We make pool fittings and equipment on our own lines, and our dealers want a small tracked pool cleaning robot for private pools.
We have a toolroom, machining, presses for sheet and plastics, and assembly benches. The usual trade suppliers bring castings, rubber, springs, bearings, motors and electronics.

1. It cleans the floor of pools up to 8 x 4 m and 2 m deep, unattended, in a cycle of 2.5 hours. It turns away from walls and need not climb them.
2. Each pass loosens and picks up dirt over a width of at least 150 mm.
3. It holds at least 2.5 L of debris, 1 kg when wet, and keeps back grains over 0.15 mm. At least 9 m³/h of water passes the filter.
4. The owner empties it from above, without tools and without turning it over. A clogged filter may come up still full of water.
5. It runs from our existing poolside box: isolated 30 V DC, at most 100 W, two wires. The box holds the button and the cycle timer. The robot must reach 13 m from it.
6. Everything electrical is sealed to IP68. All parts stand chlorinated water and sun.
7. At most 410 mm long, 320 mm wide and 350 mm high as it stands in the pool, and 6.5 kg dry.
8. It has a handhold for lifting it out full of water, good for 120 N. It also survives being hauled in by its cable at 120 N.
9. A 12 mm test finger cannot touch any fast-turning blade. A jammed track breaks nothing.
10. Dealers change the cable and the wearing parts without opening the sealed electrics.
11. We plan 10,000 a year, assembled with screwdrivers and hand presses, and without adhesives.

**Design reasoning**

**What has to stay dry**

The first choice is how much of the robot is a boat. A sealed hull keeps everything dry, but a tub 192 x 238 x 98 mm holds about 4 L once the suction duct is taken out. That is nearly 3 L more air than a box round the motors alone, or 29 N of lift. I estimate that the flooded robot weighs 12 N under water, so a sealed one would float and need ballast. I let the body flood and keep only a motor box dry. Air leaves through small holes at the high points. When the robot is lifted, sixteen 12 x 16 mm windows in the floor, about 3,000 mm², drain it past rubber flaps that suction holds shut. The 120 N lift is the dry robot plus some 6 L of water.

**The water's way**

The pump can stand before the filter or behind it. Before it, the blades chop leaves and catch hair, so it goes behind. Water enters a mouth 170 x 25 mm in the floor and rises through a duct to a port 140 x 20 mm. It lifts a check flap, drops its dirt in the basket, passes the mesh and reaches an axial impeller. A scraper behind the mouth ends 1 mm above the floor.

The basket hangs under the lid and comes out upward with it. Its lower part holds about 9,400 mm² x 143 mm = 1.35 L. The forward wings add 0.35 L and the room under the lid 1.3 L, so there is 3 L in all. The mesh is 100 micron, and the frame is moulded over its edges. The joint between basket and collar is drawn with 0.1 mm of gap.

The impeller is 53.6 mm across on a 14 mm hub, which leaves 2,100 mm². Its blades climb 10 mm in 72 degrees, or 50 mm a turn. At 2,800 rpm that is 2.3 m/s without slip. I expect about 11 m³/h, which needs 1.45 m/s. The motor is rated for 0.18 N m, or 53 W at the shaft, and I expect the pump to need less. The nozzle throws the water up and to the rear, which presses the robot down and forward. The guard's slots are 8 mm wide and the gaps between its outlet vanes at most 10 mm, so a 12 mm finger stays out.

**One drive motor or two**

Two motors steer most simply. Each is 96.5 mm long, and two in line need 193 mm where the tub has 187 mm inside. Side by side they fit, but they bring a second shaft seal, a second driver and 0.4 kg. I take one motor and let its direction steer. It turns a cross shaft, and a pinion at each end drives a ring of teeth inside a rear wheel. The right pinion is loose. Forward, a sprung face clutch drives it; in reverse the clutch slips and a pawl holds it. The left track then swings the robot round the right one at 0.2 m/s over 243 mm, or 47 degrees a second. The price is that it always turns to the same side, so the cable needs a swivel.

The motor gives 1.5 N m at 110 rpm. The gear pair is 1 to 1 and the wheel 3 to 1, so the tracks run at 37 rpm x 52 mm = 0.2 m/s. Weight and jet together press with 17 N at most. At a friction of 0.6 the tracks can use 10 N, which is 0.17 N m at the motor, and the brush takes about 0.1 N m more. The rest is for bending the belts and for grit, which I cannot work out and must test. A current limit stops a jam at 2 N m. On a 16.5 mm radius that is 121 N at the first gears, or about 30 MPa at the root of an acetal tooth 8 mm wide, under half of acetal's yield of some 65 MPa. A ball bearing close beside the motor gear takes this load. The teeth overhang it by about 8 mm, so the gearbox still feels a part. If one track alone jams, its pinion of 12 mm radius takes 167 N, or about 47 MPa, roughly half of what wet filled nylon bears.

**Running gear**

Each track is an endless TPU loop, moulded 10 mm short and stretched over its wheels, which gives about 38 N of tension without a tensioner. Ribs inside it lie in grooves of the wheels. The rear axle is 8 mm stainless bar. With track tension, a jam's belt pull and the tooth force it sees (191 N x 17 mm + 178 N x 7.5 mm) / 50 mm³ = 91 MPa, well under its yield of about 200 MPa.

The brush sits on the front shaft, which the left front wheel turns. This saves a drive, but the fin tips run only a tenth faster than the floor passes, so they wipe more than they scrub.

**Materials and processes**

At 10,000 a year nearly every plastic piece is injection moulded, with 2.4 mm as the usual wall and 0.7 degrees of draft. The outer shells are ASA, for the sun. Chassis, motor box and impeller are glass-filled PP, which is stiff and takes up hardly any water. Gears meet in unlike pairs, filled nylon on acetal. The nylon swells a little in water, and 0.2 to 0.4 mm of backlash leaves room for that. Shafts are sawn from stainless bar and turned at the ends. The mesh is die-cut, and flaps and duct seal are compression-moulded EPDM. The bearing's seat is bored after moulding, because it needs an N7 fit.

I buy the motors, shaft seals, ball bearing, sealed connector, screws, and the 15 m floating cable with its swivel.

**Sealing and wiring**

The motor box closes on a 3 mm soft cord in a groove 2.3 mm deep, a squeeze of 23%. The cover bows between its eight screws, and I expect 16 to 22% to remain. At 2 m the water presses the cover shut. The cable enters an arch in the right side, passes a clamp on the hull and plugs into a socket on the cover. Inside, three different keyed plugs prevent mix-ups. The leads are long enough to be plugged in with the cover beside the box.

**Assembly and service**

The motor unit is built and leak-tested on the bench, then screwed into the chassis. Cross shaft, rear deck, hull, cable and body follow, then brush, wheels, tracks and side covers. Lid and basket drop in last, and folding the handle locks them. For a new cable, which comes with its arch threaded on, four screws reached through the lid's opening free the body; the motor box stays shut.

**Check against the brief**

1. Floor and cycle: 0.2 m/s x 0.17 m x 9,000 s = 306 m², over nine times the floor. The path is not steered by a map, so coverage is to be tested, as is finding walls by motor current and a tilt switch.
2. Width: met, 170 mm. How well the slow brush loosens dirt is to be tested.
3. Debris: met, 3 L. Flow through the filter is to be tested: I expect 11 m³/h at the pump, less what leaks in round the lid and through the air holes. The mesh meets the grain size; the basket's joints are to be tested, and before release they need a soft lip, since 0.05 mm of spread opens the 0.1 mm gap to the limit and moulded PP of this size spreads more. Large leaves may bridge the 20 mm port, which must be tried with them and widened if they stick.
4. Emptying: met for the way out, as the handle lifts lid and basket straight up and the catches spring open by hand. That catches and pivot pins carry 1 kg of wet debris, or 3 L of water at about 30 N, isn't shown: they are to be worked out, and tested with the basket full of water.
5. Power: at work the motors take 79 W and the cable 4 W, which meets 100 W. At full rating together they would need about 102 W, and more in a jam: missed there, so before release the board must be made to throttle the pump then. Reach: met, 15 m.
6. IP68: to be tested, with the cover's bow as the weak spot. How the materials last in chlorine and sun is to be tested too, the nylon gears and acetal wheels above all.
7. Size: met, 370 x 290 x 314 mm with the handle folded. Mass: met. I set 5.5 kg and the pieces add up to about 5.8 kg.
8. Handhold and cable pull at 120 N: both to be tested. The swivel is rated for 250 N.
9. Finger: met. Jam: the teeth of first gears and pinions and the rear axle hold by calculation; the cross pins and the drilled shafts are still to be calculated, and the whole train is to be tested.
10. Service: missed for the two shaft seals, the ball bearing and the motors, whose brushes wear, since changing them opens the motor box; met for the cable and the other wearing parts. Before release the closed, leak-tested motor unit must become a spare that dealers swap whole and we overhaul. That is dearer than a seal, and body, hull and rear deck have to come off for it. Tracks come off once the side covers are away, and the brush mat unbuttons. A track that creeps slack has to be replaced, as nothing takes it up.
11. Assembly: screws, snaps, presses and no adhesive, but missed in the wiring, as leads are soldered to the inlet socket. For release the socket must be bought with its leads and the thermal fuse already on it, which makes it a special order.

The model still lacks all four changes due before release: the soft lip in 3, the pump throttling in 5, the motor unit as a spare in 10 and the socket bought with its leads and fuse in 11.

design.py (build123d, millimetres) builds the pieces and their assembly, and ends with product, the parts list, where each made piece names the folder of its shop programs. Its other words: bodies: what moves as one, the first standing still; joins: how the copies of a body hold; joints: a tree, each at 0 in the pose drawn; after: joints that move first; holds_by: the pair that keeps a setting, or hand, or load; stops: copies that meet at the end of a range; couples: gears, screws, belts and cables; followers: pushed along until they touch; rolls: how it runs on the floor; springs: their two ends; cables: drawn only; order: each copy with the way it comes from, and how far; show: about six seconds of the product at work; comes_out: pulls right out; along: threaded on before the wire is fixed; pushed: stays until it is moved on; bends: pressed aside as the other moves; in_place: wound, tied or threaded where it sits; limbs: a latch, tab or flap that bends as part of its piece; yearly: how many are made in a year; spec: the ratings, loads, sizes and flows of such a product; drives: what moves each axis; tools: tool points with their payload. Part 1 of 4:

FILE: design.py
"""X to the robot's left, y to its rear, z up; the origin lies on the floor between the axles.

Pieces on the cross axes (wheels, tracks, gears, shafts) are drawn about their own z, with z the distance from the middle plane."""

from functools import cache
from math import acos, asin, atan2, copysign, cos, degrees, hypot, pi, radians, sin, sqrt, tan

from build123d import *


# Mouldings
WALL = 2.4
DRAFT = 0.7
LEAN = tan(radians(DRAFT))
SHUT = tan(radians(3.5))  # the lean of an edge along which the halves of a mould shut on each other
ROOT = WALL / 2  # inside corners
PILOT, CLEAR, BOSS = 2.7, 3.9, 7.0  # for 3.5 thread-forming screws
SMALL_PILOT, SMALL_CLEAR, SMALL_BOSS = 2.3, 3.2, 6.0  # for 2.9 thread-forming screws
WELL = 7.8  # the well that takes a screw's head and its driver
SQUEEZE = 0.22  # of an O-ring
SIDES = (1, -1)

# Axles, wheels and tracks
FRONT, REAR = (-131, 51), (129, 57)  # y, z of the axles
SPAN = hypot(REAR[0] - FRONT[0], REAR[1] - FRONT[1])
TILT = degrees(atan2(REAR[1] - FRONT[1], REAR[0] - FRONT[0]))
FRONT_R, REAR_R = 44.5, 50.5  # the rims that the tracks lie on
FRONT_GROOVES, REAR_GROOVES, TRACK_TEETH = 23, 26, 66
TRACK_IN, TRACK_OUT = 102, 141
BELT, CLEAT_H, CLEATS = 3.2, 3.3, 42
STRETCH = 2.5  # a track is moulded this much short at each wheel: 10 mm or 1.2 %, about 38 N of tension
TOOTH_H, TOOTH_ROOT, TOOTH_TIP, TOOTH_END = 2.8, 5, 4, 6  # the ribs inside the track
FLANGE_X, FLANGE_T = 98, 3.4
SPOKES, SLOT_IN, SLOT_OUT = 18, 10, 3.7  # the ring of slots, measured in from the rim
RIM_UNDER = 4.3  # the rim is thicker under its grooves
WEB_X, HUB_X, HUB_R, NOSE_R, NOSE_X = 130, 105, 7.4, 6.2, 134.6
WEB_T, WEB_TAPER, HUB_ROOT = 4, (12, 19.5), 2  # a rear wheel's web at the hub; it thins to the wall between these radii
CAP_X = 139  # where a cap lies on its wheel
SHAFT_D, RUN_D = 8, 8.25
CLIP_X, CLIP_D, CLIP_T, AXLE_END, END_CHAMFER = 136.4, 6, 0.7, 140.5, 1
COVER_X, COVER_T = 138, 2.2
COVER_SCREWS, COVER_BOSS_X = ((-55, 53.5), (66, 53.5)), 110
SCOOP = (5, 31, 62, 2.6, 11)  # y, z, half length, depth, radius

# Brush
BRUSH_HALF, MAT_HALF, MAT_R, CORE_R, CORE_WALL = 92.5, 90, 36, 33.5, 2
FIN_R = FRONT[1]  # the fins sweep the floor that the tracks stand on
MAT_GRIP = 0.7  # the mat is moulded 2 % short, and is stretched round its core
FINS, FIN_T, BRUSH_TURN = 18, 1.8, 170  # the last: where the wide-tabbed fin at the mat's seam stands, from the line of the axles
SLIT, SLIT_SLANT, TAB = 7, 4.5, 26.2
WIDE_SLITS = [-60 + 2 * TAB * k for k in range(3)]
NARROW_SLITS = [-73 + TAB * k for k in range(7)]
BUTTONS = [(y, k * TAB) for y, row in ((-6.6, (-2, -1, 1, 2)), (4.6, (-2.5, -1.5, -0.5, 0.5, 1.5, 2.5))) for k in row]  # each side of the seam
BUTTON_D, BUTTON_NECK, BUTTONHOLE, SEAM = 3.4, 3, 2.6, 0.5
KEYS, KEY_W, KEY_H = 2, 4, 1.6
HEX_AF, HEX_HALF = 10, 91.6
FLOOD_D, FLOOD_R = 9, 22.5  # holes that let the air out of the core

# Chassis
CHASSIS_X, FLOOR_Z, DECK_Z = 96, 10, 108
TUB_FRONT, TUB_REAR, CHEEK_R = -79.4, 159, 26
TAIL_R, TAIL_Z = (5, 46), 62  # the rear is rounded off, most at the sides; the rear wall ends at this height
HEEL_R = 9  # between the floor and the rear wall
LIP_Y, LIP_BOW, LIP_T, LIP_R = -163, 5, 2, 5
MOUTH = (85, -76, -51)  # half width, front, rear: the 170 mm cleaning width
DUCT_TOP, DUCT_Z, SEAL_REACH = (71, -74.2, -53), 170, 2.2  # the last: how far the collar bends the lip down
PORT = (70, -74.5, -54.5)  # in the collar, as wide as the duct under it
COLUMNS = [(s * x, y) for x, y in ((82, 0), (30, 141)) for s in SIDES]
NOSE_SCREWS, NOSE_Z = [(s * 50, -120.8) for s in SIDES], 120
BEARING_X, BUSH_D, BUSH_L, BUSH_FLANGE = 103, 12, 11, 1.5
FLAP, FLAP_T, STUDS, STUD_D = (148, 38), 1.5, (-57, -19, 19, 57), 3.2
DRAINS, SCRAPER_Y, CHECK_FLAP_Y = (-24, 16), -40, -84.5  # the rows of studs
HULL_GATES, GATE_ROOM = (-90, 140), 6  # y of the hull's two sprues; a hole under each takes its stub

# Skin, from the front foot over the top to the rear: (y, z) on the middle plane, (x, y, z) of the crease, (y, z) where the bevel meets the side
PROFILE = [
    ((-181, 100), (124, -165, 100), (-150.5, 100)),
    ((-180, 124), (123.5, -164.5, 123), (-150, 122)),
    ((-178, 149), (123, -163.5, 147), (-149.5, 146)),
    ((-174, 175), (122.5, -161, 171), (-148, 171)),
    ((-166, 202), (122, -155.5, 196), (-144, 196)),
    ((-153, 227), (121, -144, 220), (-134, 218)),
    ((-137, 245), (120, -129, 238), (-120, 231)),
    ((-117, 258), (119, -111, 250), (-102, 240)),
    ((-77, 272), (118, -74, 264), (-68, 251)),
    ((-18, 280), (117.5, -17, 272), (-14, 259)),
    ((30, 281), (117.5, 30, 273), (30, 261)),
    ((72, 279), (117, 70, 271), (68, 259)),
    ((113, 270), (112, 109, 263), (105, 252)),
    ((144, 253), (107, 137, 248), (128, 240)),
    ((160, 228), (104, 150, 226), (139, 223)),
    ((165, 198), (103, 153, 198), (141, 198)),
    ((167, 155), (103, 154, 155), (142, 155)),
    ((169, 100), (103, 155, 100), (143, 100)),
]
SIDE_X, SIDE_Y, SIDE_R, SIDE_Z = 136, -150, 2000, 120  # the sides are widest at this place and curve in toward the rear
SPLIT = [(-149.8, 121.5), (-119, 119), (-82, 119), (-40, 121.5), (8, 128), (47, 138), (88, 154), (119, 175), (132, 197), (137.5, 219)]  # body on hull
SPLIT_FRONT = (-164.5, 123)
RECESS_X, RECESS_Y, RECESS_Z, RECESS_SLOPE, RECESS_R, RECESS_BLEND = 72, -135, 157, 18, 19, 6
OPENING = (110.2, -139, 66, 22)  # half width, front, rear, corner
RIM_Z, OPENING_Z, SILL_W = 245, 212, 4
TRAY_X, TRAY_REAR, TRAY_AT, TRAY_SLOPE, TRAY_LIP = 93, -62, (-116, 222.5), 12, 9  # in each front corner of the opening; it passes this y, z
TRAY_SLOT = (106.5, -118, 4)  # drains the tray and takes the lid's skirt: x, front, width
PANEL_X, PANEL_Z, PANEL_DEPTH = (64, 94), 261, 2  # sunk in the opening's rear wall
BLEEDS, BLEED_D = [(s * 77, -144) for s in SIDES], 3  # let the air out beside the recess
AIR_SLOT = (100, 4, 58, 67.5)  # beside each sunk panel, under the lid: x, width, front, rear
TRIM, TRIM_LAND = 0.9, 1.4  # the hull's edge stands proud of the body, and keeps this thickness up to the tail
TAIL_SCREWS, LUG_T = [(s * 104, 44) for s in SIDES], 3
ARCH_Y, ARCH_W, ARCH_TOP, ARCH_IN, ARCH_T, ARCH_CROWN = -87, 54.6, 198, 94, 3, (25, 42)  # its width at the hull's floor; the last: half axes
ARCH_SCREW, ARCH_FOOT, ARCH_FLANGE = (-84, -94), 123, (3.8, 5.8)  # the last: from the arch's mouth
FLOAT_AT, FLOAT, FLOAT_Z, FLOAT_POST = (70, 112), (36, 44, 44), 200, 12

# Grab bar, lid, handle and nozzle
BAR = [(63, 210.5), (74, 218.5), (115, 221), (104, 197), (84, 179)]  # x, z of its corners
BAR_PROUD, BAR_CROWN, BAR_EDGE, BAR_BENDS, GRIP_X, GRIP_DEPTH = 3.6, 3, 1.5, (80, 16), 63, 7
BEAD_W, BEAD_H = 3, 1.5  # the raised edge round its face
UPPER_LENS, LOWER_LENS, LENS_R = (-168.6, 205.5, 42), (-175.8, 183, -20), 1000  # y, z and lean of the two scallops
LENS_FOOT, LENS_ARC, LENS_STEP = 201.3, 210, 1.2  # the upper one is sunk behind an arc: its lowest z, its radius and the step
GRIP_BACK = (-161.3, 210.5, -28)  # y, z and lean of the slope behind its upper edge
BAR_SCREWS = [(s * x, y, z) for x, y, z in ((84, -156, 190), (95.5, -151, 201)) for s in SIDES]  # the ends of its bosses
LID_TOP, LID_UNDER, LID_X, LID_REAR, LID_EDGE = -2.6, -0.2, 115.5, 70, 1.2  # the first two as insets of the skin
VENTS, VENT_D = [(s * x, y) for x, y in ((60, -115.5), (84.5, 16)) for s in SIDES], 3.5
LID_BOX, LID_BOX_Z, LID_BOX_R, LID_ROOT = (89.8, -112, 40.3), 232, 3, 0.8
SKIRT_X, SKIRT_T, SKIRT_FOOT, SKIRT_SLOPE = 108.5, 1.35, (-117, 223.5), 6  # its lower edge passes this y, z and rises to the rear
SKIRT_END = [(-22, 230), (-14, 237), (-5, 280)]  # y, z of its rear edge
NOTCH_Y, NOTCH_R = -127.6, 25.9  # the skirt under the front notch
STEP_X, STEP_BACK, STEP_Z, STEP_TOP, STEP_SLOPE = 52, 2.8, 229, 244, 62  # its stepped ledge; the pocket over it ends under the lid's edge
PIVOT, PIVOT_D, KNUCKLE_R, CHEEKS = (-35, 264), 6, 13, (2.4, 3)  # the last: the inner and the outer wall of an arm
PIVOT_TIP, PIVOT_BARB, PIVOT_CORD, PIVOT_KEY = 4.6, 0.4, 1.5, 1.6  # a snap pin in an O-ring 6 x 1.5
HOOK_PLAY, HOOK_T = 0.3, 4.7  # under the pegs that lock the lid
ARM_IN, ARM_OUT, HANDLE_TOP, HANDLE_UNDER, HANDLE_EDGE = 95, 105.5, -4.5, -0.8, 1.3
ARM_BEND, ARM_END = -17, 19  # y from which the arms draw together, and at which their walls have run out
ARM_SWEEP = [(5, -6.2), (14, -1.5), (28, 5.5), (44, 10.5), (ARM_END - PIVOT[0], 13)]  # their lower edge, from the pivot
CROSS_BAR = ([(93, 27), (46, 32), (0, 36)], [(102, 48), (58, 54), (0, 63)])  # its front and its rear edge
BOW = ((30, 44, 302), (65, 62, 315))  # y, half width and top of the handle's arch
BOW_FOOT, STOP_H, STOP_W, PEG_H, PEG_W = 286, 16.5, 4.5, 5, 3.8
PUMP_Y = 82
HOOD = [(283, PUMP_Y, 44, 37), (292, 84, 39.5, 34), (301, 87, 33, 29), (308, 90, 24.5, 22), (313, 92, 10, 10)]  # z, y, half width, half length
MOUTH_TOP, MOUTH_FOOT, NOZZLE_LUG = 86, 93, 53

# Basket
BASKET_BASE, BASKET_RIM = (62, -28, 20, 67), (87.5, -50.5, 38, 218)  # half width, front, rear, z
COLLAR_Z, COLLAR_FRONT, COLLAR_REAR = 177, -103, -42.5  # the collar's floor
STEP_Y, WING_BAR, WING_LUG = -96, 5.5, (-82, 190)  # the basket's sides reach forward to this y; y, z of the lug in their corner
COLLAR_T, LAP, LEDGE, JOINT_GAP = 1.9, 6, 12, 0.1  # the collar laps over the basket's rim, and a ledge stiffens it
FRAME_T, BAR_W, MESH_T, MESH_LAP = 2.2, 7, 0.5, 4
POSTS, POST_Z = [(s * 78, y) for y in (-28, 27) for s in SIDES], 255
CATCH_Y, CATCH_W, CATCH_Z, BARB = -4, 10, 229.5, 1.1

# Gearing
MODULE, GEAR_W, BACKLASH, SHIFT = 1.5, 8, 0.3, 0.2
GEAR_TEETH, PINION_TEETH, RING_TEETH = 22, 16, 48
CROSS = (REAR[0], REAR[1] - MODULE * (RING_TEETH - PINION_TEETH) / 2)
DRIVE_Z = 43
DRIVE = (CROSS[0] - sqrt((MODULE * GEAR_TEETH) ** 2 - (DRIVE_Z - CROSS[1]) ** 2), DRIVE_Z)
GEAR_X, PINION_X, CROSS_CLIP_X, CROSS_END = 70, 108, 126.2, 129
PINION_END = PINION_X + GEAR_W
FLAT, END_PLAY = 3, 0.15  # the impeller's flat from its axis; its play under the washer, which is tightened on the shaft's end
PIN_D, PIN_L = 3, 14
MOTOR_PIN_X, GEAR_PIN_X, PINION_PIN_X, WHEEL_PIN_X = 79.6, 65.5, 106.7, 107
CROSS_PINS = (GEAR_PIN_X, PINION_PIN_X, -PINION_END)

# Steering. Forward, the dog drives the right track. In reverse it slips and the pawl holds that track, so the robot
# swings round it by 48 degrees a second for as long as the controller reverses.
DOG_TEETH, DOG_H, DOG_RAMP, DOG_TURN = 6, 1.5, 4, 45
DOG_R, DOG_HUB, DOG_SINK, DOG_END = 10.3, 7.4, 2.5, 119.7
DOG_SPRING, SHIM = (0.6, 10.2, 2.5, 10), (8.1, 14, 0.5)  # wire, outside, active coils, free length: 2 to 3 N; bore, outside, thickness
RATCHET_TEETH, RATCHET_ROOT = 4, 8.7
PAWL_TURN, PAWL_AT, PAWL_X, PAWL_T, PAWL_POST = 200, (13.5, 19), 103.6, 4, 6  # where its tip meets the ratchet; its pivot, seen from there
PAWL_SPRING, PAWL_TAIL, PAWL_SEAT = (0.3, 3.6, 7, 11), (11.5, 27), 3.5  # 0.4 N at the tip

# Motor unit
BOX, BOX_Z, BOX_TOP, BOX_T = (-77, 56, 44, 120), 16, 98, 3  # inside, at the rim
RIM_W, RIM_T, CORD, GROOVE_W, GROOVE_H, GROOVE_OUT = 10, 4.4, 3, 4, 2.3, 4.5
BOX_LUGS = [(x, y) for x in (-66, -9, 47) for y in (31.5, 132.5)] + [(-88.5, 82), (68.5, 71)]
BOX_FEET = [(x, y) for x in (-44, 32) for y in (56, 112)]
COVER_TOP, TURRET_R, TURRET_TOP = 101.5, 32.4, 149
INLET_AT, INLET_PANEL, INLET_D, INLET_CORD, PLUG_H = (-55, 92), 2, 20, 2, 52  # an M20 panel socket on an O-ring
SEAT_X, DRIVE_D, DRIVE_L, DRIVE_PCD, DRIVE_BOSS = 54.6, 36, 96.5, 28, 22  # the standard flange of a 36 mm planetary gear motor
DRIVE_SHAFT_L, DRIVE_HEAD_X = 28, 59  # the last: where the heads of its screws bear, dry under the bearing cap
HOUSING_R, HOUSING_X, SPIGOT_R, SPIGOT_CORD = 21.3, 66, 17.2, 2  # the cap's spigot centres it in the box and carries an O-ring 34 x 2
EAR_R, EAR_ANGLES, EAR_T, NOSE_END = 25, (60, 120, 240, 300), 2.6, 74
BALL_BEARING, DRIVE_SEAL, DRIVE_SEAL_X = (16, 5), (14, 4), 68.8  # outside and width of bearing 688, and of the shaft seal next to it
PUMP_D, PUMP_L, PUMP_PCD = 63, 80, 36
HEAD_CORD, HEAD_SEAT = 1.5, 1.1  # of the O-ring that seals each screw of the pump motor under its head, and the depth of its seat
SEAL_D, SEAL_W, CAP_PITCH, CAP_T = 19, 7, 31, 2  # shaft seal 8 x 19 x 7
CUT_OUT_AT, CUT_OUT = (-30, 57), (8.3, 3.4, 7.5)  # a thermal fuse beside the pump motor
BOARD, BOARD_AT, BOARD_T, BOARD_R = (122, 30), (-10, 62.5, 29), 1.6, 2
BOARD_HOLES = [(-56.5, 10.5), (-56.5, -10.5), (-4, -10.5), (56.5, 10.5), (56.5, -10.5)]
SOCKET_Y = 7.5
SOCKETS = {"J1": (-45, 3.96, 1.7), "J2": (-30, 2.5, 1), "J3": (9.5, 7.92, 1.7)}  # x, pitch, hole: JST VH for the supply, XH drive, wide VH pump
GUARD_R, GUARD_Z, GUARD_TOP, GUARD_TURN, GUARD_FOOT = 30, 111, 250, 15, 44
GUARD_SLOTS, GUARD_SLOT = [160 + 12.3 * k for k in range(4)], (34, 8)
IMPELLER_Z, IMPELLER_H, BLADES, BLADE_ARC, BLADE_RISE, TIP_GAP = 204, 15, 4, 72, 10, 1
VANES, VANE_Z = 6, 230
CABLE_D, CABLE_HOLE = 10, (-107, 152)
CLAMP_Y, CLAMP_PITCH, CLAMP_W, CLAMP_T, CLAMP_BITE, CLAMP_BOSS, CLAMP_FOOT = -50, 22, 13, 3, 1.2, 11.5, 36
GROMMET_Y, GROMMET_HOLE, GROMMET_PANEL = -65.4, 14, 1.5
DESICCANT_AT, DESICCANT_D = (-61, 95, BOX_Z + BOX_T), 19.4


def both(points):
    """A half outline from the middle outward and back, completed by its mirror image."""
    return [*points, *[(-p[0], *p[1:]) for p in reversed(points) if p[0]]]


def trunk(*levels):
    """A drafted block through rectangles (x0, x1, y0, y1, corner radius, z)."""
    wires = []
    for x0, x1, y0, y1, r, z in levels:
        wire = Wire.make_polygon([(x0, y0, z), (x1, y0, z), (x1, y1, z), (x0, y1, z)])
        wires.append(wire.fillet_2d(r, wire.vertices()) if r else wire)
    return Solid.make_loft(wires, ruled=True)


def drafted(x0, x1, y0, y1, z0, z1, r=0, flare=-1):
    """A block with the given plan at z0, which narrows (flare -1) or widens (1) toward z1 by the draft."""
    g = flare * LEAN * abs(z1 - z0)
    return trunk((x0, x1, y0, y1, r, z0), (x0 - g, x1 + g, y0 - g, y1 + g, r and r + g, z1))


def block(x0, x1, y0, y1, z0, z1):
    return Solid.make_box(abs(x1 - x0), abs(y1 - y0), abs(z1 - z0), Plane((min(x0, x1), min(y0, y1), min(z0, z1))))


def peg(at, way, length, d, flare=0):
    """A round of diameter d at `at`, which runs along `way` and widens (flare 1) or narrows (-1) by the draft."""
    plane = Plane(at, z_dir=way)
    return Solid.make_cone(d / 2, d / 2 + flare * LEAN * length, length, plane) if flare else Solid.make_cylinder(d / 2, length, plane)


def turned(*profile, arc=360):
    """A profile of (radius, z) turned about z."""
    return Solid.revolve(Face(Wire.make_polygon([(r, 0, z) for r, z in profile])), arc, Axis.Z)


def pilot(at, way, depth, d=PILOT):
    """The hole for a thread-forming screw, with its lead-in and draft."""
    return Plane(at, z_dir=way).location * turned((0, 0), (d / 2 + 0.4, 0), (d / 2 + 0.06, 0.5),
        *[(d / 2 + 0.06 - 0.01 * min(z, 12), z) for z in sorted({min(depth, 12), depth})], (0, depth))


def prism(face, amount, taper=DRAFT, way=(0, 0, 1)):
    """A face without holes drawn out along `way`; it narrows by the taper."""
    wire, step = face.outer_wire(), Vector(way) * amount
    if not taper:
        return Solid.extrude(face, step)
    return Solid.make_loft([wire, wire.offset_2d(-amount * tan(radians(taper)), kind=Kind.INTERSECTION).translate(step)], ruled=True)


UP, DOWN = (0, 0, 1), (0, 0, -1)


# ---------------------------------------------------------------- skin


def side_x(y, z):
    return SIDE_X - SIDE_R + sqrt((SIDE_R - LEAN * (z - SIDE_Z)) ** 2 - (y - SIDE_Y) ** 2)


@cache
def skin(inset, crown=0):
    """The body's form, or the same form `inset` further in: a crowned band from front to rear, a bevel each side, and two bowed sides."""
    steps = [0]
    for a, b in zip(PROFILE, PROFILE[1:]):
        steps.append(steps[-1] + (Vector(a[1]) - Vector(b[1])).length)
    middles, creases, ends = [], [], []
    for k, (middle, crease, seam) in enumerate(PROFILE):
        way = (Vector(0, *PROFILE[min(k + 1, len(PROFILE) - 1)][0]) - Vector(0, *PROFILE[max(k - 1, 0)][0])).normalized()
        inward = Vector(0, way.Z, -way.Y * (0 < k < len(PROFILE) - 1))
        crease = Vector(crease) + inward * inset - Vector(0.4 * inset, 0, 0)
        seam = Vector(side_x(*seam) - inset, *seam) + inward * 0.4 * inset
        outside = lambda p: p.X - (SIDE_X + 6 - inset - 0.06 * (p.Y - SIDE_Y))
        middles.append(Vector(0, *middle) + inward * (inset - crown))
        creases.append(crease)
        ends.append(crease + (seam - crease) * outside(crease) / (outside(crease) - outside(seam)))

    def ring(points, side=1):
        points = [Vector(side * p.X, p.Y, p.Z) for p in points]
        return Wire([Edge.make_spline(points, parameters=steps), Edge.make_line(points[-1], points[0])])

    faces = Shell.make_loft([ring(creases, -1), ring(middles), ring(creases)]).faces()
    for s in SIDES:
        faces += Shell.make_loft([ring(creases, s), ring(ends, s)], ruled=True).faces() + [Face(ring(ends, s))]
    with BuildPart() as form:
        with BuildSketch(Plane.XY.offset(90)):
            with BuildLine():
                bow = [(side_x(y, 90) - inset, y) for y in (-210, 0, 200)]
                left, right = ThreePointArc(*bow), ThreePointArc(*[(-x, y) for x, y in bow])
                Line(left @ 0, right @ 0)
                Line(left @ 1, right @ 1)
            make_face()
        extrude(amount=220, taper=DRAFT)
        add(Solid(Shell(faces)).fix(), mode=Mode.INTERSECT)
    return form.solid()


@cache
def under_split(lift=0):
    """All that lies under the line on which body and hull meet."""
    curve = [(y - lift * k / len(SPLIT), z + lift) for k, (y, z) in enumerate(SPLIT)]
    front, rear = SPLIT_FRONT[1] + lift, curve[-1][1]
    with BuildPart() as under:
        with BuildSketch(Plane.YZ):
            with BuildLine():
                Spline(*curve)
                Polyline(curve[-1], (260, rear), (260, 40), (-260, 40), (-260, front), (SPLIT_FRONT[0] + 2, front), curve[0])
            make_face()
        extrude(amount=220, both=True)
    return under.solid()


@cache
def recess(grow=0):
    """The hollow for the hand behind the grab bar."""
    floor = Plane((0, RECESS_Y, RECESS_Z), z_dir=(0, -sin(radians(RECESS_SLOPE)), cos(radians(RECESS_SLOPE)))).offset(-grow)
    with BuildPart() as hollow:
        add(drafted(-RECESS_X - grow, RECESS_X + grow, -215, RECESS_Y - 1 + grow, 110, 300, flare=1))
        split(bisect_by=floor)
        fillet([e for e in hollow.edges() if e.center().Y > -200 and e.center().Z < 290], RECESS_R + grow)
    return hollow.solid()


@cache
def blended(inset):
    """The skin with the recess in it, and a broad blend round the recess's rim."""
    with BuildPart() as form:
        add(skin(inset))
        add(recess(inset), mode=Mode.SUBTRACT)
        front = max((f for f in form.faces() if f.inner_wires()), key=lambda f: f.area)
        fillet(front.inner_wires()[0].edges(), RECESS_BLEND - inset)
    return form.solid()


def tray_plane(drop=0):
    return Plane((0, *TRAY_AT), z_dir=(0, -sin(radians(TRAY_SLOPE)), cos(radians(TRAY_SLOPE)))).offset(-drop)


def opening_plan(grow, z):
    x, front, rear, r = OPENING
    g = grow + LEAN * (z - OPENING_Z)
    return drafted(0.4 - x - g, x - 0.4 + g, front - g, rear + g, z, 300, r + g, flare=1)


def corner_well(side, grow):
    """A front corner of the opening down to the lower edge of its tray, grown into the wall round it."""
    ends = [(*sorted((side * (TRAY_X - 0.6 - 2 * SHUT * h), side * 150)), -200, TRAY_REAR + 0.6 + 0.5 * max(h - 26, 0) + 0.01 * h, 0, 200 + h) for h in (0, 26, 105)]
    return (opening_plan(grow, 200) & trunk(*ends)).split(tray_plane(TRAY_LIP - 0.3 * (grow < WALL)))


def under_tray(side, grow=0):
    x0, x1 = sorted((side * (TRAY_X + 2.2 - grow), side * 150))
    return drafted(x0, x1, -200, TRAY_REAR - 2.2 + grow, 195, 250, 2).split(tray_plane(WALL - grow), Keep.BOTTOM)


def corner_tray(side):
    """A shelf that rises to the rear, with its free edges turned down and a slot along the wall."""
    x, front, width = TRAY_SLOT
    with BuildPart() as tray:
        add(drafted(*sorted((side * TRAY_X, side * 150)), -200, TRAY_REAR, 200, 250, 4))
        split(bisect_by=tray_plane(), keep=Keep.BOTTOM)
        fillet(tray.faces().sort_by(Axis.Z)[-1].edges(), 2.5)
        split(bisect_by=tray_plane(TRAY_LIP - 0.1))
        add(under_tray(side), mode=Mode.SUBTRACT)
        add(drafted(side * x - width / 2, side * x + width / 2, front, 0, 210, 250, flare=1).split(tray_plane(6.5)), mode=Mode.SUBTRACT)
        add(opening_plan(WALL / 2, 195), mode=Mode.INTERSECT)
    return tray.part


def sunk_panel(side, grow):
    x0, x1 = sorted(side * x for x in PANEL_X)
    return drafted(x0 - grow, x1 + grow, OPENING[2] - 5, OPENING[2] + 0.6 + PANEL_DEPTH + grow, PANEL_Z - grow, 295, flare=1)


def air_slot(side):
    """A slot down through a rear corner of the opening's wall, which lets out the air behind that wall."""
    x, width, front, rear = AIR_SLOT
    return trunk(*[(side * x - width / 2 - g, side * x + width / 2 + g, front - g, rear + g, 0, PANEL_Z + h) for h in (0, 20) for g in [SHUT * h]])


def oval_wire(z, y, a, b):
    return Wire(Edge.make_ellipse(a, b, Plane((0, y, z))))


def oval(grow, z0, z1, flare=0):
    """The nozzle's plan, grown outward at z0, which widens (flare 1) or narrows (-1) toward z1 by the draft."""
    _, y, a, b = HOOD[0]
    return Solid.make_loft([oval_wire(z, y, a + g, b + g) for z, g in ((z0, grow), (z1, grow + flare * LEAN * abs(z1 - z0)))], ruled=True)


@cache
def opening():
    """The way for the basket through the top of the body."""
    with BuildPart() as way:
        add(opening_plan(0, 198))
        add(drafted(-RECESS_X - 7, RECESS_X + 7, -200, RECESS_Y + 5.5, 205, 305, RECESS_R + 5), mode=Mode.SUBTRACT)
        add(oval(3.2, 195, 305, -1), mode=Mode.SUBTRACT)
        add(block(-TRAY_X + 8, TRAY_X - 8, -200, 0, 190, OPENING_Z), mode=Mode.SUBTRACT)
    return way.solid()


def arch_face(inset, x):
    """The cable arch seen from the right, on the plane at x; its normal points inward."""
    (a, b), foot = ARCH_CROWN, DECK_Z - 13
    r = a + (ARCH_W / 2 - a) * (ARCH_TOP - b - foot) / (ARCH_TOP - b - DECK_Z) - inset
    with BuildSketch(Plane.YZ.offset(x)) as arch:
        with BuildLine():
            crown = EllipticalCenterArc((ARCH_Y, ARCH_TOP - b), a - inset, b - inset, start_angle=5, arc_size=170)
            Polyline(crown @ 1, (ARCH_Y - r, foot), (ARCH_Y + r, foot), crown @ 0)
        make_face()
    return arch.sketch.face()


def arch(inset, outer, inner):
    """The arch as a solid between two x; it narrows inward."""
    return Solid.make_loft([arch_face(inset, outer).outer_wire(), arch_face(inset + LEAN * (inner - outer), inner).outer_wire()], ruled=True)


def bar_pocket(at, grow=0):
    """The pocket in the body's front for one of the grab bar's bosses; it runs out upward behind the bar."""
    x, y, z = at
    half = BOSS / 2 + 0.5 + grow
    return drafted(x - half, x + half, -200, y + grow - LEAN * half, z - half, z + 45, flare=1)


def bar_screw_holes():
    return [peg((x, y + WALL + 0.2, z), (0, -1, 0), 80, CLEAR) for x, y, z in BAR_SCREWS]


def rim_wall(grow):
    """The opening behind the trays, grown into the wall that hangs round it."""
    return opening_plan(grow, RIM_Z + 0.3 * (grow < WALL)).split(Plane((0, TRAY_REAR, RIM_Z), z_dir=(0, 1, 0.2)))


def lock_peg(side):
    """A short stud on the opening's side wall, which the handle's hook locks under."""
    with BuildPart() as stud:
        add(drafted(*sorted((side * (ARM_OUT - CHEEKS[1]), side * (OPENING[0] + 1))), PIVOT[0] - PEG_W / 2, PIVOT[0] + PEG_W / 2, RIM_Z, RIM_Z + PEG_H))
        fillet(stud.edges().group_by(Axis.Z)[-1], 1.6)
    return stud.part


def over_well(x, y):
    """The way down through the opening to the well of a front screw."""
    return trunk(*[(x - g, x + g, y - g, y + g, 0, OPENING_Z + h) for h in (0, 60) for g in [WELL - 0.5 + SHUT * h]])


def make_body():
    x, _, rear, r = OPENING
    with BuildPart() as inside:  # what hangs from the skin
        add(rim_wall(WALL))
        add([oval(3, RIM_Z, 295, 1), *[form(s, WALL) for form in (corner_well, sunk_panel) for s in SIDES]])
        add([peg((s * NOZZLE_LUG, PUMP_Y, RIM_Z), UP, 50, BOSS, 1) for s in SIDES])
        add([peg((s * FLOAT_AT[0], FLOAT_AT[1], FLOAT_Z), UP, 80, FLOAT_POST, 1) for s in SIDES])
        add([peg((s * FLOAT_AT[0], FLOAT_AT[1], FLOAT_Z), UP, 80, 9.2, -1) for s in SIDES], mode=Mode.SUBTRACT)
        add([bar_pocket(at, WALL) for at in BAR_SCREWS])
        add(blended(WALL / 2), mode=Mode.INTERSECT)
    with BuildPart() as hollow:  # the creases along the bevels are rounded inside
        add(blended(WALL))
        fillet([e for e in hollow.edges() if abs(e.center().X) > x and e.center().Z > RIM_Z], 4)
    with BuildPart() as body:
        add(blended(0))
        add(under_split(), mode=Mode.SUBTRACT)
        add(hollow.part, mode=Mode.SUBTRACT)
        add(inside.part)
        add([opening(), oval(0.65, RIM_Z, 295, -1), arch(-0.4, -145, -125), *[sunk_panel(s, 0) for s in SIDES]], mode=Mode.SUBTRACT)
        add(drafted(-x + r - 8, x - r + 8, rear - SILL_W, rear + 0.5, RIM_Z, RIM_Z + WALL) - oval(2, RIM_Z, 295))
        add([feature(s) for feature in (corner_tray, lock_peg) for s in SIDES])
        for a, b in NOSE_SCREWS:  # wells for the front screws, each on a rib
            add([peg((a, b, NOSE_Z), UP, OPENING_Z - NOSE_Z + 1, WELL + 4.2, 1), drafted(a - 0.4, a + 0.4, b - 18, b - 4.5, 170, 250, flare=1) & blended(WALL / 2)])
            add(over_well(a, b), mode=Mode.SUBTRACT)
        for a, b in TAIL_SCREWS:  # lugs for the rear screws
            add(drafted(*sorted((copysign(abs(a) - 4.5, a), copysign(x + 1, a))), b - 5, b + 5, RIM_Z, RIM_Z + LUG_T))
        add([pilot((s * NOZZLE_LUG, PUMP_Y, RIM_Z), UP, 29) for s in SIDES]
            + [peg((*at, RIM_Z), UP, LUG_T, CLEAR) for at in TAIL_SCREWS], mode=Mode.SUBTRACT)
        add([peg((*at, NOSE_Z + WALL), UP, OPENING_Z - NOSE_Z, WELL, 1) + peg((*at, NOSE_Z), UP, 5, CLEAR) for at in NOSE_SCREWS], mode=Mode.SUBTRACT)
        add([bar_pocket(at) for at in BAR_SCREWS] + bar_screw_holes(), mode=Mode.SUBTRACT)
        add([peg((*at, 220), UP, 25, BLEED_D, 1) for at in BLEEDS] + [air_slot(s) for s in SIDES], mode=Mode.SUBTRACT)
    return body.part


def hull_ring(front, corner, side, tail, rear):
    """A closed outline from the points of its left half: front arc, bevel, side curve, rear bevel, rear arc."""
    flip = lambda p: (-p[0], p[1], p[2])
    edges = [Edge.make_three_point_arc(flip(corner), front, corner), Edge.make_line(corner, side[0])]
    edges += [Edge.make_spline(side, parameters=list(range(len(side)))), Edge.make_line(side[-1], tail),
        Edge.make_three_point_arc(tail, rear, flip(tail))]
    edges += [Edge.make_line(flip(tail), flip(side[-1])), Edge.make_spline([flip(p) for p in side[::-1]], parameters=list(range(len(side)))),
        Edge.make_line(flip(side[0]), flip(corner))]
    return Wire(edges)


def hull_rim(inset, drop, skirt=0, back=0):
    """The hull's upper edge, set in and dropped, and set back where it rises steeply; skirt 1 is the lower edge of the band that shows."""
    top = SPLIT[-1][1] - drop - 9 * skirt
    bands = [6.5, 3.5, 2.5, 2.5, 2.5, 2.5, 3, 4, 6, 9]
    side = [(side_x(y, z) - inset, y + inset * (0.4 * (k == 0) - 0.15 * (k > 7)) + (0.5 + back / 2) * (k > 6) + (0.3 + back / 2) * (k > 7),
        z - drop - skirt * bands[k]) for k, (y, z) in enumerate(SPLIT)]
    nose = SPLIT_FRONT[1] - drop - 9 * skirt
    return hull_ring((0, PROFILE[1][0][0] + inset, nose), (PROFILE[1][1][0] - 0.4 * inset, SPLIT_FRONT[0] + inset, nose),
        side, (104 - 0.4 * inset, 151.5 - inset, top), (0, 162.5 - inset, top))


def hull_floor(inset):
    z = DECK_Z + inset
    side = [(CHASSIS_X + 1 - inset / 2, y) for y in (-146, -118, -82, -40, 6, 42, 74)] + [(89 - inset, 98),
        (80 - inset, 112), (69 - inset, 125 - inset / 2)]
    return hull_ring((0, LIP_Y + inset, z), (CHASSIS_X - 6 - inset / 2, LIP_Y + 8 + inset, z),
        [(*p, z) for p in side], (44 - inset / 2, 152 - inset, z), (0, 156 - inset, z))


def tail_well(at, grow=0):
    """The hollow of a post that carries the body's rear."""
    return peg((*at, RIM_Z - 12.4 - WALL + grow), DOWN, 125, 9 + 2 * grow, 1)


CLAMP_Z = CABLE_HOLE[1] - 1
CLAMP_SCREWS = [(CABLE_HOLE[0] + s * CLAMP_PITCH / 2, CLAMP_Y, CLAMP_Z) for s in SIDES]


def clamp_tower(inset):
    """The tower under the tether's clamp, which slopes to a long foot, or its hollow, which is open underneath."""
    x, a, b = CABLE_HOLE[0], (CLAMP_PITCH + BOSS) / 2 + 0.6 - inset, CLAMP_W / 2 + 0.5 - inset
    return trunk((x - a - 0.8, x + a + 0.8, CLAMP_Y - b - 0.8, CLAMP_Y + CLAMP_FOOT - 1.5 * inset, 4 - inset, DECK_Z),
        (x - a, x + a, CLAMP_Y - b, CLAMP_Y + b + 0.4 * inset, 4 - inset, CLAMP_Z - CLAMP_BOSS - inset))


def clamp_pedestal():
    """The tower with two saddles for the tether and the bosses of its clamp."""
    (x, z), a, b = CABLE_HOLE, (CLAMP_PITCH - BOSS) / 2 + 1, CLAMP_W / 2 - 0.2
    with BuildPart() as pedestal:
        add(drafted(x - a, x + a, CLAMP_Y - b, CLAMP_Y + b, CLAMP_Z, CLAMP_Z - CLAMP_BOSS, 1.5, flare=1))
        add(drafted(x - a + 1.4, x + a - 1.4, CLAMP_Y - b + 1.4, CLAMP_Y + b - 1.4, CLAMP_Z, CLAMP_Z - CLAMP_BOSS), mode=Mode.SUBTRACT)
        add(peg((x, CLAMP_Y - 10, z), (0, 1, 0), 20, CABLE_D), mode=Mode.SUBTRACT)
        add([clamp_tower(0), *[peg(at, DOWN, CLAMP_BOSS, BOSS, 1) for at in CLAMP_SCREWS]])
    return pedestal.part


def make_cable_clamp():
    r, b = CABLE_D / 2, CLAMP_W / 2
    with BuildPart() as clamp:  # a rib presses the tether down between the hull's two saddles
        with BuildSketch(Plane.XY.offset(CLAMP_Z - CABLE_HOLE[1])):
            RectangleRounded(CLAMP_PITCH + BOSS + 1.5, CLAMP_W, 3)
            with GridLocations(CLAMP_PITCH, 1, 2, 1):
                Circle(CLEAR / 2, mode=Mode.SUBTRACT)
        extrude(amount=CLAMP_T)
        add(peg((0, -b, 0), (0, 1, 0), CLAMP_W, CABLE_D + 2 * WALL) & drafted(-b - 3, b + 3, -b, b, 0, 10))
        add(peg((0, -b, 0), (0, 1, 0), CLAMP_W, CABLE_D) + block(-r, r, -b, b, -2, 0), mode=Mode.SUBTRACT)
        add(trunk((-r, r, -0.5, 0.5, 0, r - CLAMP_BITE), (-r + 0.6, r - 0.6, -1.2, 1.2, 0, r + 0.6)))
    return clamp.part


def make_hull():
    with BuildPart() as hull:
        outer = [hull_floor(0), hull_rim(2.5, 0.3, 1, TRIM_LAND), hull_rim(-TRIM, 1, 0, TRIM_LAND), hull_rim(0.05 - TRIM, 0.3)]
        tongue = [hull_rim(3, 0.3), hull_rim(3.2, -2.5), hull_rim(4.3, -2.5)]
        add(Solid.make_loft(outer + tongue + [hull_rim(5, -1.6, 1), hull_floor(WALL)], ruled=True))
        add([peg((*at, DECK_Z + 1), UP, 14, BOSS + 0.3, -1) for at in COLUMNS])
        add(peg((*ARCH_SCREW, DECK_Z + 1), UP, ARCH_FOOT - DECK_Z - 1, BOSS + 0.3, -1))
        posts = [peg((*at, RIM_Z), DOWN, 15, BOSS, 1) + peg((*at, RIM_Z - 12.4), DOWN, 125, 13.2, 1) for at in TAIL_SCREWS]
        add(Compound([*posts, clamp_pedestal()]) & hull_room())
        add([clamp_tower(WALL), *[tail_well(at) for at in TAIL_SCREWS]], mode=Mode.SUBTRACT)
        add([pilot((*at, RIM_Z), DOWN, 12.4) for at in TAIL_SCREWS]
            + [peg((*at, DECK_Z), UP, 5, BOSS + 1.6) for at in NOSE_SCREWS], mode=Mode.SUBTRACT)
        add([pilot((*at, DECK_Z), UP, 15) for at in COLUMNS], mode=Mode.SUBTRACT)
        add([pilot((*ARCH_SCREW, ARCH_FOOT), DOWN, 12.6), *[pilot(at, DOWN, CLAMP_BOSS) for at in CLAMP_SCREWS]], mode=Mode.SUBTRACT)
        with BuildSketch(Plane.XY.offset(DECK_Z - 1)):  # the way for duct, basket and pump
            Polygon(*both([(83, TUB_FRONT - 1), (83, -46), (74, -36), (74, 96), (40, 128)]), align=None)
            fillet(vertices(), 3)
        extrude(amount=WALL + 2, mode=Mode.SUBTRACT)
        add(drafted(-150, -ARCH_IN + 0.4, ARCH_Y - ARCH_W / 2 - 0.3, ARCH_Y + ARCH_W / 2 + 0.3, 100, 135, flare=1), mode=Mode.SUBTRACT)
    return hull.part


@cache
def hull_room():
    """The hull's inside, out to the middle of its wall, and all above it."""
    flat = hull_rim(-60, 0.9, 0, TRIM_LAND)
    sky = hull_ring((0, -260, 300), (190, -250, 300), [(200, -200 + 45 * k, 300) for k in range(len(SPLIT))], (190, 240, 300), (0, 250, 300))
    return Solid.make_loft([hull_floor(WALL / 2), hull_rim(3.7, -0.6, 1, TRIM_LAND / 2), hull_rim(0.3 - TRIM, 0.9, 0, TRIM_LAND - 0.25), flat, sky], ruled=True)


def arch_cable_hole():
    """The hole for a rubber grommet, and the seat that thins the wall to suit it."""
    (x, z), way = CABLE_HOLE, (0, 1, 0)
    return peg((x, GROMMET_Y - 1, z), way, 60, GROMMET_HOLE) + peg((x, GROMMET_Y + GROMMET_PANEL, z), way, 60, GROMMET_HOLE + 5.5)


ARCH_SILL = Plane((-ARCH_IN, 0, DECK_Z + 1), z_dir=(0.16, 0, 1))  # its lower edge rises outward, over the track


def arch_screw_hole():
    return peg((*ARCH_SCREW, 60), UP, ARCH_FOOT + WALL + 0.3 - 60, CLEAR)


def arch_mouth():
    """The plane of the arch's outer edge, which stands a little proud of the body's side."""
    a, b, c = (Vector(-side_x(y, z) - 0.8, y, z) for y, z in ((ARCH_Y - ARCH_W / 2, SIDE_Z), (ARCH_Y + ARCH_W / 2, SIDE_Z), (ARCH_Y, ARCH_TOP)))
    return Plane(a, z_dir=(b - a).cross(c - a))


def make_cable_arch():
    with BuildPart() as tunnel:
        add(arch(0, -140, -ARCH_IN))
        with BuildPart():  # a flange that hands a pull on the cable to the body's side
            add(arch(-3, -140, -120))
            split(bisect_by=arch_mouth().offset(ARCH_FLANGE[0]))
            split(bisect_by=arch_mouth().offset(ARCH_FLANGE[1]), keep=Keep.BOTTOM)
            split(bisect_by=Plane.XY.offset(ARCH_FOOT + 2))
        add(arch(ARCH_T, -141, -ARCH_IN - WALL), mode=Mode.SUBTRACT)
        fillet(tunnel.edges(Select.LAST).group_by(Axis.X)[-1], ROOT)
        split(bisect_by=arch_mouth())
        split(bisect_by=ARCH_SILL)
        foot = Plane.YZ.location * drafted(ARCH_SCREW[1] - 6, ARCH_SCREW[1] + 6, ARCH_FOOT, ARCH_FOOT + WALL + 0.1, -ARCH_IN - 1, ARCH_SCREW[0] + 5)
        add(foot)
        add([arch_screw_hole(), arch_cable_hole()], mode=Mode.SUBTRACT)
    return tunnel.part


def bar_outline(inset, taper=DRAFT):
    """The grab bar seen from the front, drawn out toward the front with draft."""
    with BuildSketch(Plane.XZ.offset(125)) as outline:
        Polygon(*both(BAR)[::-1], align=None)
        for (_, z), r in zip(BAR[3:], BAR_BENDS):
            fillet([v for v in outline.vertices() if abs(v.Y - z) < 0.01], r)
        for (x, z), r in zip(BAR[:3], (6, 5.5, 5)):
            fillet([v for v in outline.vertices() if abs(abs(v.X) - x) + abs(v.Y - z) < 0.01], r)
        if inset:
            offset(amount=-inset)
    return prism(outline.sketch.face(), 70, taper, (0, -1, 0))


def leaning(y, z, lean):
    """A plane across the robot that looks to the front, and up by `lean` degrees."""
    return Plane((0, y, z), x_dir=(1, 0, 0), z_dir=(0, -cos(radians(lean)), sin(radians(lean))))


def scallop(lens, inset):
    hollow = peg((0, -14, LENS_R), (0, 1, 0), 28, 2 * (LENS_R + inset)) & block(-GRIP_X - 3, GRIP_X + 3, -14, 14, -6, 14)
    return leaning(*lens).location * hollow


def bar_field(inset):
    """What lies behind the bar's face, which has a lens-shaped scallop along its upper and its lower edge."""
    arc = peg((0, -150, LENS_FOOT + LENS_ARC), (0, -1, 0), 35, 2 * (LENS_ARC + inset), 3)
    return skin(inset - BAR_PROUD, BAR_CROWN) - scallop(LOWER_LENS, inset) - (scallop(UPPER_LENS, inset + LENS_STEP) & arc)


def bar_form():
    """The bar stands proud of the body, and a round bead runs all round its face."""
    with BuildPart() as form:
        add(bar_outline(0))
        add(skin(-BEAD_H - BAR_PROUD, BAR_CROWN), mode=Mode.INTERSECT)
        face, rim = (form.faces().filter_by(test) for test in (lambda f: f.normal_at().Y < -0.5, lambda f: abs(f.normal_at().Y) < 0.1))
        fillet((face.edges() & rim.edges()).sort_by(Axis.Z).sort_by(Axis.X), BAR_EDGE)
        add([scallop(UPPER_LENS, -0.6), scallop(LOWER_LENS, -1)], mode=Mode.SUBTRACT)
        add(bar_outline(BEAD_W + 1.2, -DRAFT) - bar_field(0), mode=Mode.SUBTRACT)
    return form.solid()


@cache
def bar_back(forward=0):
    """What lies behind the bar: the body, but for the depth of the grip, which falls away behind its upper edge."""
    y, z, lean = GRIP_BACK
    with BuildPart() as grip:
        add(Plane.XZ.location * trunk((8 - GRIP_X, GRIP_X - 8, 165, 225, 0, 140), (-GRIP_X - 8, GRIP_X + 8, 165, 225, 0, 195)))
        add(skin(GRIP_DEPTH - forward), mode=Mode.SUBTRACT)
        split(bisect_by=leaning(y, z, lean).offset(forward))
    return skin(-0.2 - forward) - grip.part


def make_grab_bar():
    middle = (BAR[0][1] + BAR[-1][1]) / 2
    with BuildPart() as bar:
        add(bar_form())
        add(bar_back(), mode=Mode.SUBTRACT)
        with BuildPart(mode=Mode.SUBTRACT):  # hollow from behind, with ribs across and along the grip
            add(bar_outline(WALL - 0.2) & bar_field(WALL - 0.2))
            add([Plane.XZ.location * drafted(x - 0.4, x + 0.4, 165, 225, 140, 190, flare=1) for x in range(-52, 53, 13)], mode=Mode.SUBTRACT)
            add(Plane.XZ.location * drafted(-52, 52, middle - 0.4, middle + 0.4, 140, 190, flare=1), mode=Mode.SUBTRACT)
        add(Compound([peg(at, (0, -1, 0), 25, BOSS, 1) for at in BAR_SCREWS]) & skin(1 - BAR_PROUD, BAR_CROWN))
        add([pilot(at, (0, -1, 0), 11) for at in BAR_SCREWS], mode=Mode.SUBTRACT)
    return bar.part


@cache
def handle_plan(grow=0):
    """The handle seen from above: two arms that widen toward their pivots, and a nearly straight cross bar."""
    (front, rear), nose = CROSS_BAR, PIVOT[0] - KNUCKLE_R - 1
    with BuildSketch(Plane.XY.offset(RIM_Z - 7)) as plan:
        with BuildLine():
            half = Polyline(rear[1], rear[0], (ARM_OUT, ARM_BEND), (ARM_OUT, nose), (ARM_IN, nose), (ARM_IN, ARM_BEND), front[0], front[1])
            mirror(half, Plane.YZ)
            for _, a, b in CROSS_BAR:
                ThreePointArc(a, b, (-a[0], a[1]))
        make_face()
        fillet([v for v in plan.vertices() if abs(v.X) > 90 and v.Y > 0], 10)
        if grow:
            offset(amount=grow, kind=Kind.INTERSECTION)
    return plan.sketch.face()


def bow(inset):
    """The arch in the middle of the handle, which flares toward the nozzle."""
    wires = []
    for y, half, top in BOW:
        r = (half**2 + (top - BOW_FOOT) ** 2) / (2 * (top - BOW_FOOT))
        foot = BOW_FOOT - 11
        wide = sqrt((r - inset) ** 2 - (foot - top + r) ** 2)
        a, b = (wide, y, foot), (-wide, y, foot)
        wires.append(Wire([Edge.make_three_point_arc(a, (0, y, top - inset), b), Edge.make_line(b, a)]))
    return Solid.make_loft(wires, ruled=True)


def pivot_bore(side, d, start):
    return peg((side * start, *PIVOT), (side, 0, 0), 90, d)


ARM_PLANE = Plane((-130, *PIVOT), x_dir=(0, 1, 0), z_dir=(1, 0, 0))


def under_arms(lift=0):
    """All that lies under the arms' lower edge, which sweeps down to the knuckles."""
    with BuildPart() as under:
        with BuildSketch(ARM_PLANE.moved(Pos(0, 0, lift))):
            with BuildLine():
                sweep = Spline(*ARM_SWEEP)
                belly = ThreePointArc(sweep @ 0, (0, -8), (-5, -6.2))
                Polyline(belly @ 1, (-KNUCKLE_R, 0), (-60, 0), (-60, -60), (160, -60), (160, 60), (ARM_SWEEP[-1][0] + 5, 60), sweep @ 1)
            make_face()
        extrude(amount=260)
    return under.solid()


def ahead_of_knuckles():
    with BuildPart() as ahead:
        with BuildSketch(ARM_PLANE):
            with BuildLine():
                nose = ThreePointArc((-KNUCKLE_R, -0.5), (-10.4, 7.8), (-3, 14.5))
                Polyline(nose @ 1, (-3, 30), (-40, 30), (-40, -0.5), nose @ 0)
            make_face()
        extrude(amount=260)
    return ahead.solid()

def arm_channel(side):
    """The hollow under an arm, between its two walls."""
    (inner, outer), end = CHEEKS, ARM_END - 7
    drawn = [(a + (b[0] - a) * (end - ARM_BEND) / (b[1] - ARM_BEND), end) for a, b in ((ARM_IN, CROSS_BAR[0][0]), (ARM_OUT, CROSS_BAR[1][0]))]
    plan = [(ARM_IN + inner, PIVOT[0] - 20), (ARM_OUT - outer, PIVOT[0] - 20), (ARM_OUT - outer, ARM_BEND), (drawn[1][0] - inner, end),
        (drawn[0][0] + inner, end), (ARM_IN + inner, ARM_BEND)]
    with BuildPart() as channel:
        with BuildSketch(ARM_PLANE):
            Polygon((-11, -40), (60, -40), (60, 13), (15, 11.7), (-3, 9.8), (-8, 6.5), (-10.5, 0), align=None)
            fillet([v for v in vertices() if 0 < v.Y < 11], 5)
        extrude(amount=260)
        add(prism(Face(Wire.make_polygon([(side * x, y, RIM_Z - 7) for x, y in plan[::side]])), 50, 0.55), mode=Mode.INTERSECT)
    return channel.solid()


def hooks():
    """The outer wall of each arm ends in a hook, which lies under the body's peg when the handle is folded and inside the skirt when it is raised."""
    reach = PIVOT[1] - RIM_Z + HOOK_PLAY
    with BuildPart() as hook:
        with BuildSketch(ARM_PLANE):
            Circle(reach + HOOK_T)
            Circle(reach, mode=Mode.SUBTRACT)
            Polygon((4, 0), (4, -30), (14, -30), (14, 0), align=None)
            Circle(reach + HOOK_T, mode=Mode.INTERSECT)
            Polygon((-4, 0), (-4, -30), (8.5, -30), (12, 0), align=None, mode=Mode.INTERSECT)
            Polygon((-4.5, 1 - reach), (-4.5, -1.8 - reach), (0, 0.2 - reach), align=None, mode=Mode.SUBTRACT)  # its lead-in
        extrude(amount=260)
        add(block(CHEEKS[1] + 2 - ARM_OUT, ARM_OUT - CHEEKS[1] - 2, -100, 0, 200, 300), mode=Mode.SUBTRACT)
    return hook.part


def stop_pad():
    """The round pad on the left arm that meets the lid when the handle stands upright."""
    with BuildPart() as pad:
        with BuildSketch(ARM_PLANE.offset(130 + ARM_IN + 0.4)):
            with BuildLine():
                rise, fall = ThreePointArc((0, 12.5), (2.6, 15.4), (6, STOP_H)), ThreePointArc((12, STOP_H), (17, 15.7), (21, 13.5))
                Line(rise @ 1, fall @ 0)
                Line(fall @ 1, rise @ 0)
            make_face()
        extrude(amount=STOP_W)
    return pad.part


def make_handle():
    plan = prism(handle_plan(0.25), 85)
    with BuildPart() as ribs:
        add([drafted(x - 0.6, x + 0.6, 25, 49, 280, 315, flare=1) for x in range(-35, 36, 7)])
        add(bow(1), mode=Mode.INTERSECT)
        add(bow(4.8), mode=Mode.SUBTRACT)
        add(plan, mode=Mode.INTERSECT)
    with BuildPart() as handle:
        add(plan & skin(HANDLE_TOP))
        fillet(handle.faces().sort_by(Axis.Z)[-1].edges(), HANDLE_EDGE)
        add(plan & bow(0))
        add((skin(HANDLE_UNDER) & under_arms()) - hooks(), mode=Mode.SUBTRACT)
        add([bow(WALL + 0.2), ahead_of_knuckles(), *map(arm_channel, SIDES)], mode=Mode.SUBTRACT)
        add([ribs.part, stop_pad(), stop_pad().mirror(Plane.YZ)])
        add([pivot_bore(s, PIVOT_D + 0.25, ARM_IN - 1) for s in SIDES], mode=Mode.SUBTRACT)
        add([pivot_bore(s, PIVOT_D + 2 * (1 - SQUEEZE) * PIVOT_CORD, ARM_OUT - 2) for s in SIDES], mode=Mode.SUBTRACT)  # the friction rings' seats
    return handle.part


def lid_pin_holes():
    """For each pivot pin: a hole through the ear for its tip, and one through the skirt with two keyways."""
    tip, r, start = PIVOT_TIP / 2 + 0.05, PIVOT_D / 2 + 0.05, ARM_IN - 3.5
    hole = turned((0, start), (tip, start), (tip, ARM_IN), (r, ARM_IN + 1), (r, 190), (0, 190))
    hole += block(-PIVOT_KEY / 2 - 0.1, PIVOT_KEY / 2 + 0.1, -r - 0.8, r + 0.8, ARM_OUT, 190)
    return [on_axis(PIVOT, s, 90) * hole for s in SIDES]


def handle_bed(grow):
    """Where the handle's flat parts lie sunk in the lid."""
    return prism(handle_plan(grow), 60, 0) - block(grow - BOW[0][1] - 1, BOW[0][1] + 1 - grow, 0, 100, 230, 300)


def skirt_form(inset):
    """The skirt's outside, or its inside: it follows the sides, the two front corners and the notch between them."""
    x, front, z = SKIRT_X - 0.7, OPENING[1] + 2, 214
    with BuildSketch(Plane.XY.offset(z)) as plan:
        with Locations((0, front + 100)):
            RectangleRounded(2 * x, 200, OPENING[3] - 2)
        with Locations((0, NOTCH_Y - 40)):
            RectangleRounded(2 * (STEP_X + 3 + NOTCH_R), 80, NOTCH_R, mode=Mode.SUBTRACT)
        fillet([v for v in plan.vertices() if abs(v.Y - front) < 0.01 and abs(v.X) < 80], 6)
        if inset:
            offset(amount=-inset)
    return prism(plan.sketch.face(), 76, DRAFT if inset else -DRAFT)


def skirt_step(wall=0):
    """The pocket over the ledge in the skirt's front, or the wall behind it, which goes on up to the lid's top."""
    wires = []
    for depth in (-2, STEP_BACK):
        x, y, foot = STEP_X + wall - SHUT * depth, NOTCH_Y + depth + wall, STEP_Z + depth * tan(radians(STEP_SLOPE)) - 0.4 * wall
        top, lean = (285, 0.6) if wall else (STEP_TOP - SHUT * depth, 0)
        wires.append(Wire.make_polygon([(-x, y, foot), (x, y, foot), (x + lean, y + lean, top), (-x - lean, y + lean, top)]))
    return Solid.make_loft(wires, ruled=True)


def lid_skirt():
    foot = Plane((0, *SKIRT_FOOT), z_dir=(0, -sin(radians(SKIRT_SLOPE)), cos(radians(SKIRT_SLOPE))))
    with BuildPart() as skirt:
        add(skirt_form(0))
        add(skirt_form(SKIRT_T - 0.2) - skirt_step(SKIRT_T), mode=Mode.SUBTRACT)
        add(skirt_step(), mode=Mode.SUBTRACT)
        split(bisect_by=foot)
        with BuildSketch(Plane.YZ):
            Polygon((SKIRT_END[0][0], 200), (90, 200), (90, 300), (SKIRT_END[-1][0], 300), *SKIRT_END[::-1], align=None)
            fillet([v for v in vertices() if (v.X, v.Y) == SKIRT_END[1]], 12)
            with Locations((PIVOT[0], SKIRT_FOOT[1])):  # the way for the body's peg
                Trapezoid(PEG_W + 4, 2 * (RIM_Z + PEG_H + 2 - SKIRT_FOOT[1]), 90 - DRAFT)
        extrude(amount=SKIRT_X + 1, both=True, mode=Mode.SUBTRACT)
    return skirt.part


def arm_slots():
    """The slots in the lid's top that the handle's arms lie and swing in; their front ends are the handle's stops."""
    inner, outer = [(x + (at[0] - x) * (ARM_END - ARM_BEND) / (at[1] - ARM_BEND)) for x, at in ((ARM_IN, CROSS_BAR[0][0]), (ARM_OUT, CROSS_BAR[1][0]))]
    plan = [(ARM_IN - 0.3, PIVOT[0] - STOP_H), (ARM_OUT + 0.3, PIVOT[0] - STOP_H), (ARM_OUT + 0.3, ARM_BEND), (outer + 0.4, ARM_END), (inner - 0.4, ARM_END),
        (ARM_IN - 0.3, ARM_BEND)]
    return [prism(Face(Wire.make_polygon([(s * x, y, PIVOT[1]) for x, y in plan])), 26, 0) for s in SIDES]


def make_lid():
    x, front, rear = LID_BOX
    with BuildSketch(Plane.XY.offset(215)) as plan:
        with BuildLine():
            half = [(0, RECESS_Y), (RECESS_X - 6, RECESS_Y), (RECESS_X + 1, -148), (LID_X + 0.6, -138), (LID_X + 0.6, LID_REAR), (0, LID_REAR)]
            Polyline(*both(half[1:-1]), close=True)
        make_face()
        fillet([v for v in plan.vertices() if v.Y == RECESS_Y], 16)
        fillet([v for v in plan.vertices() if v.Y == -138], 23)
        fillet([v for v in plan.vertices() if v.Y in (LID_REAR, -148)], 2)
    box = drafted(-x, x, front, rear, LID_BOX_Z, 290, LID_BOX_R, flare=1) - drafted(-x + 1.8, x - 1.8, front + 1.8, rear - 1.8, LID_BOX_Z, 290, 2)
    with BuildPart() as under:
        add([peg((*at, POST_Z), UP, 35, BOSS, 1) for at in POSTS])
        add([drafted(*sorted((s * (ARM_IN - 2.4), s * (ARM_IN - 0.5))), PIVOT[0] - 6, PIVOT[0] + 6, PIVOT[1] - 6, 290, flare=1) for s in SIDES])
        add(skin(LID_UNDER - 0.4), mode=Mode.INTERSECT)
    with BuildPart() as lid:
        add(skin(LID_TOP))
        add(prism(plan.sketch.face(), 90), mode=Mode.INTERSECT)
        fillet(lid.faces().sort_by(Axis.Z)[-1].edges(), LID_EDGE)
        add(skin(LID_UNDER), mode=Mode.SUBTRACT)
        for wall in (box, lid_skirt()):
            add(wall & skin(LID_UNDER - 0.4))
            fillet(lid.edges(Select.NEW), LID_ROOT)
        add(oval(1, 270, 290, 1), mode=Mode.SUBTRACT)
        add((handle_bed(2.4) & skin(LID_UNDER - 1)) - skin(1.2) - oval(4, 255, 305) - block(-120, 120, -100, ARM_END - 3, 200, 300))
        add(under.part)
        add(handle_bed(0.6) - skin(HANDLE_UNDER + 0.2) - block(-120, 120, -100, ARM_END - 1, 200, 300), mode=Mode.SUBTRACT)
        add(arm_slots() + [peg((*at, 245), UP, 45, VENT_D) for at in VENTS], mode=Mode.SUBTRACT)
        add([pilot((*at, POST_Z), UP, 19) for at in POSTS] + lid_pin_holes(), mode=Mode.SUBTRACT)
    return lid.part


def make_pivot_pin():
    tip, r, barb, head = PIVOT_TIP / 2, PIVOT_D / 2, ARM_IN - 2.6, SKIRT_X + 0.1
    with BuildPart() as pin:  # its split tip snaps through the lid's ear; two keys keep it from turning
        add(turned((0, barb - 1.5), (tip - 0.3, barb - 1.5), (tip + 0.05 + PIVOT_BARB, barb - 0.3), (tip + 0.05 + PIVOT_BARB, barb), (0, barb)))
        add(block(-1.7, 1.7, -5, 5, 0, head), mode=Mode.INTERSECT)
        add(turned((0, barb), (tip, barb), (tip, ARM_IN - 0.2), (r, ARM_IN + 0.5), (r, head), (r + 1.2, head), (r + 1, head + 1.2), (0, head + 1.2)))
        add(block(-PIVOT_KEY / 2, PIVOT_KEY / 2, -r - 0.7, r + 0.7, ARM_OUT + 0.7, head))
        add([block(-r, r, -0.7, 0.7, 0, barb + 10)] + [block(s * 0.7, s * r, -0.7, 0.7, barb, head - 0.6) for s in SIDES], mode=Mode.SUBTRACT)
    return pin.part


def nozzle_form(inset):
    """A hood that leans to the rear, on a skirt that reaches down to the pump."""
    leans = [radians(a) for a in (0, 30, 45, 60, 80)]
    hood = Solid.make_loft([oval_wire(z - inset * sin(lean), y, a - inset * cos(lean), b - inset * cos(lean))
        for (z, y, a, b), lean in zip(HOOD, leans)])
    return hood + oval(-inset, HOOD[0][0], RIM_Z - WALL, 1)


def nozzle_mouth():
    """What is cut from the hood: its mouth looks up and to the rear."""
    foot, top = HOOD[0][0] + 0.5, HOOD[-1][0] + 1
    return Solid.extrude(Face(Wire.make_polygon([(-60, MOUTH_TOP, top), (-60, MOUTH_FOOT, foot), (-60, 130, foot), (-60, 130, top)])), (120, 0, 0))
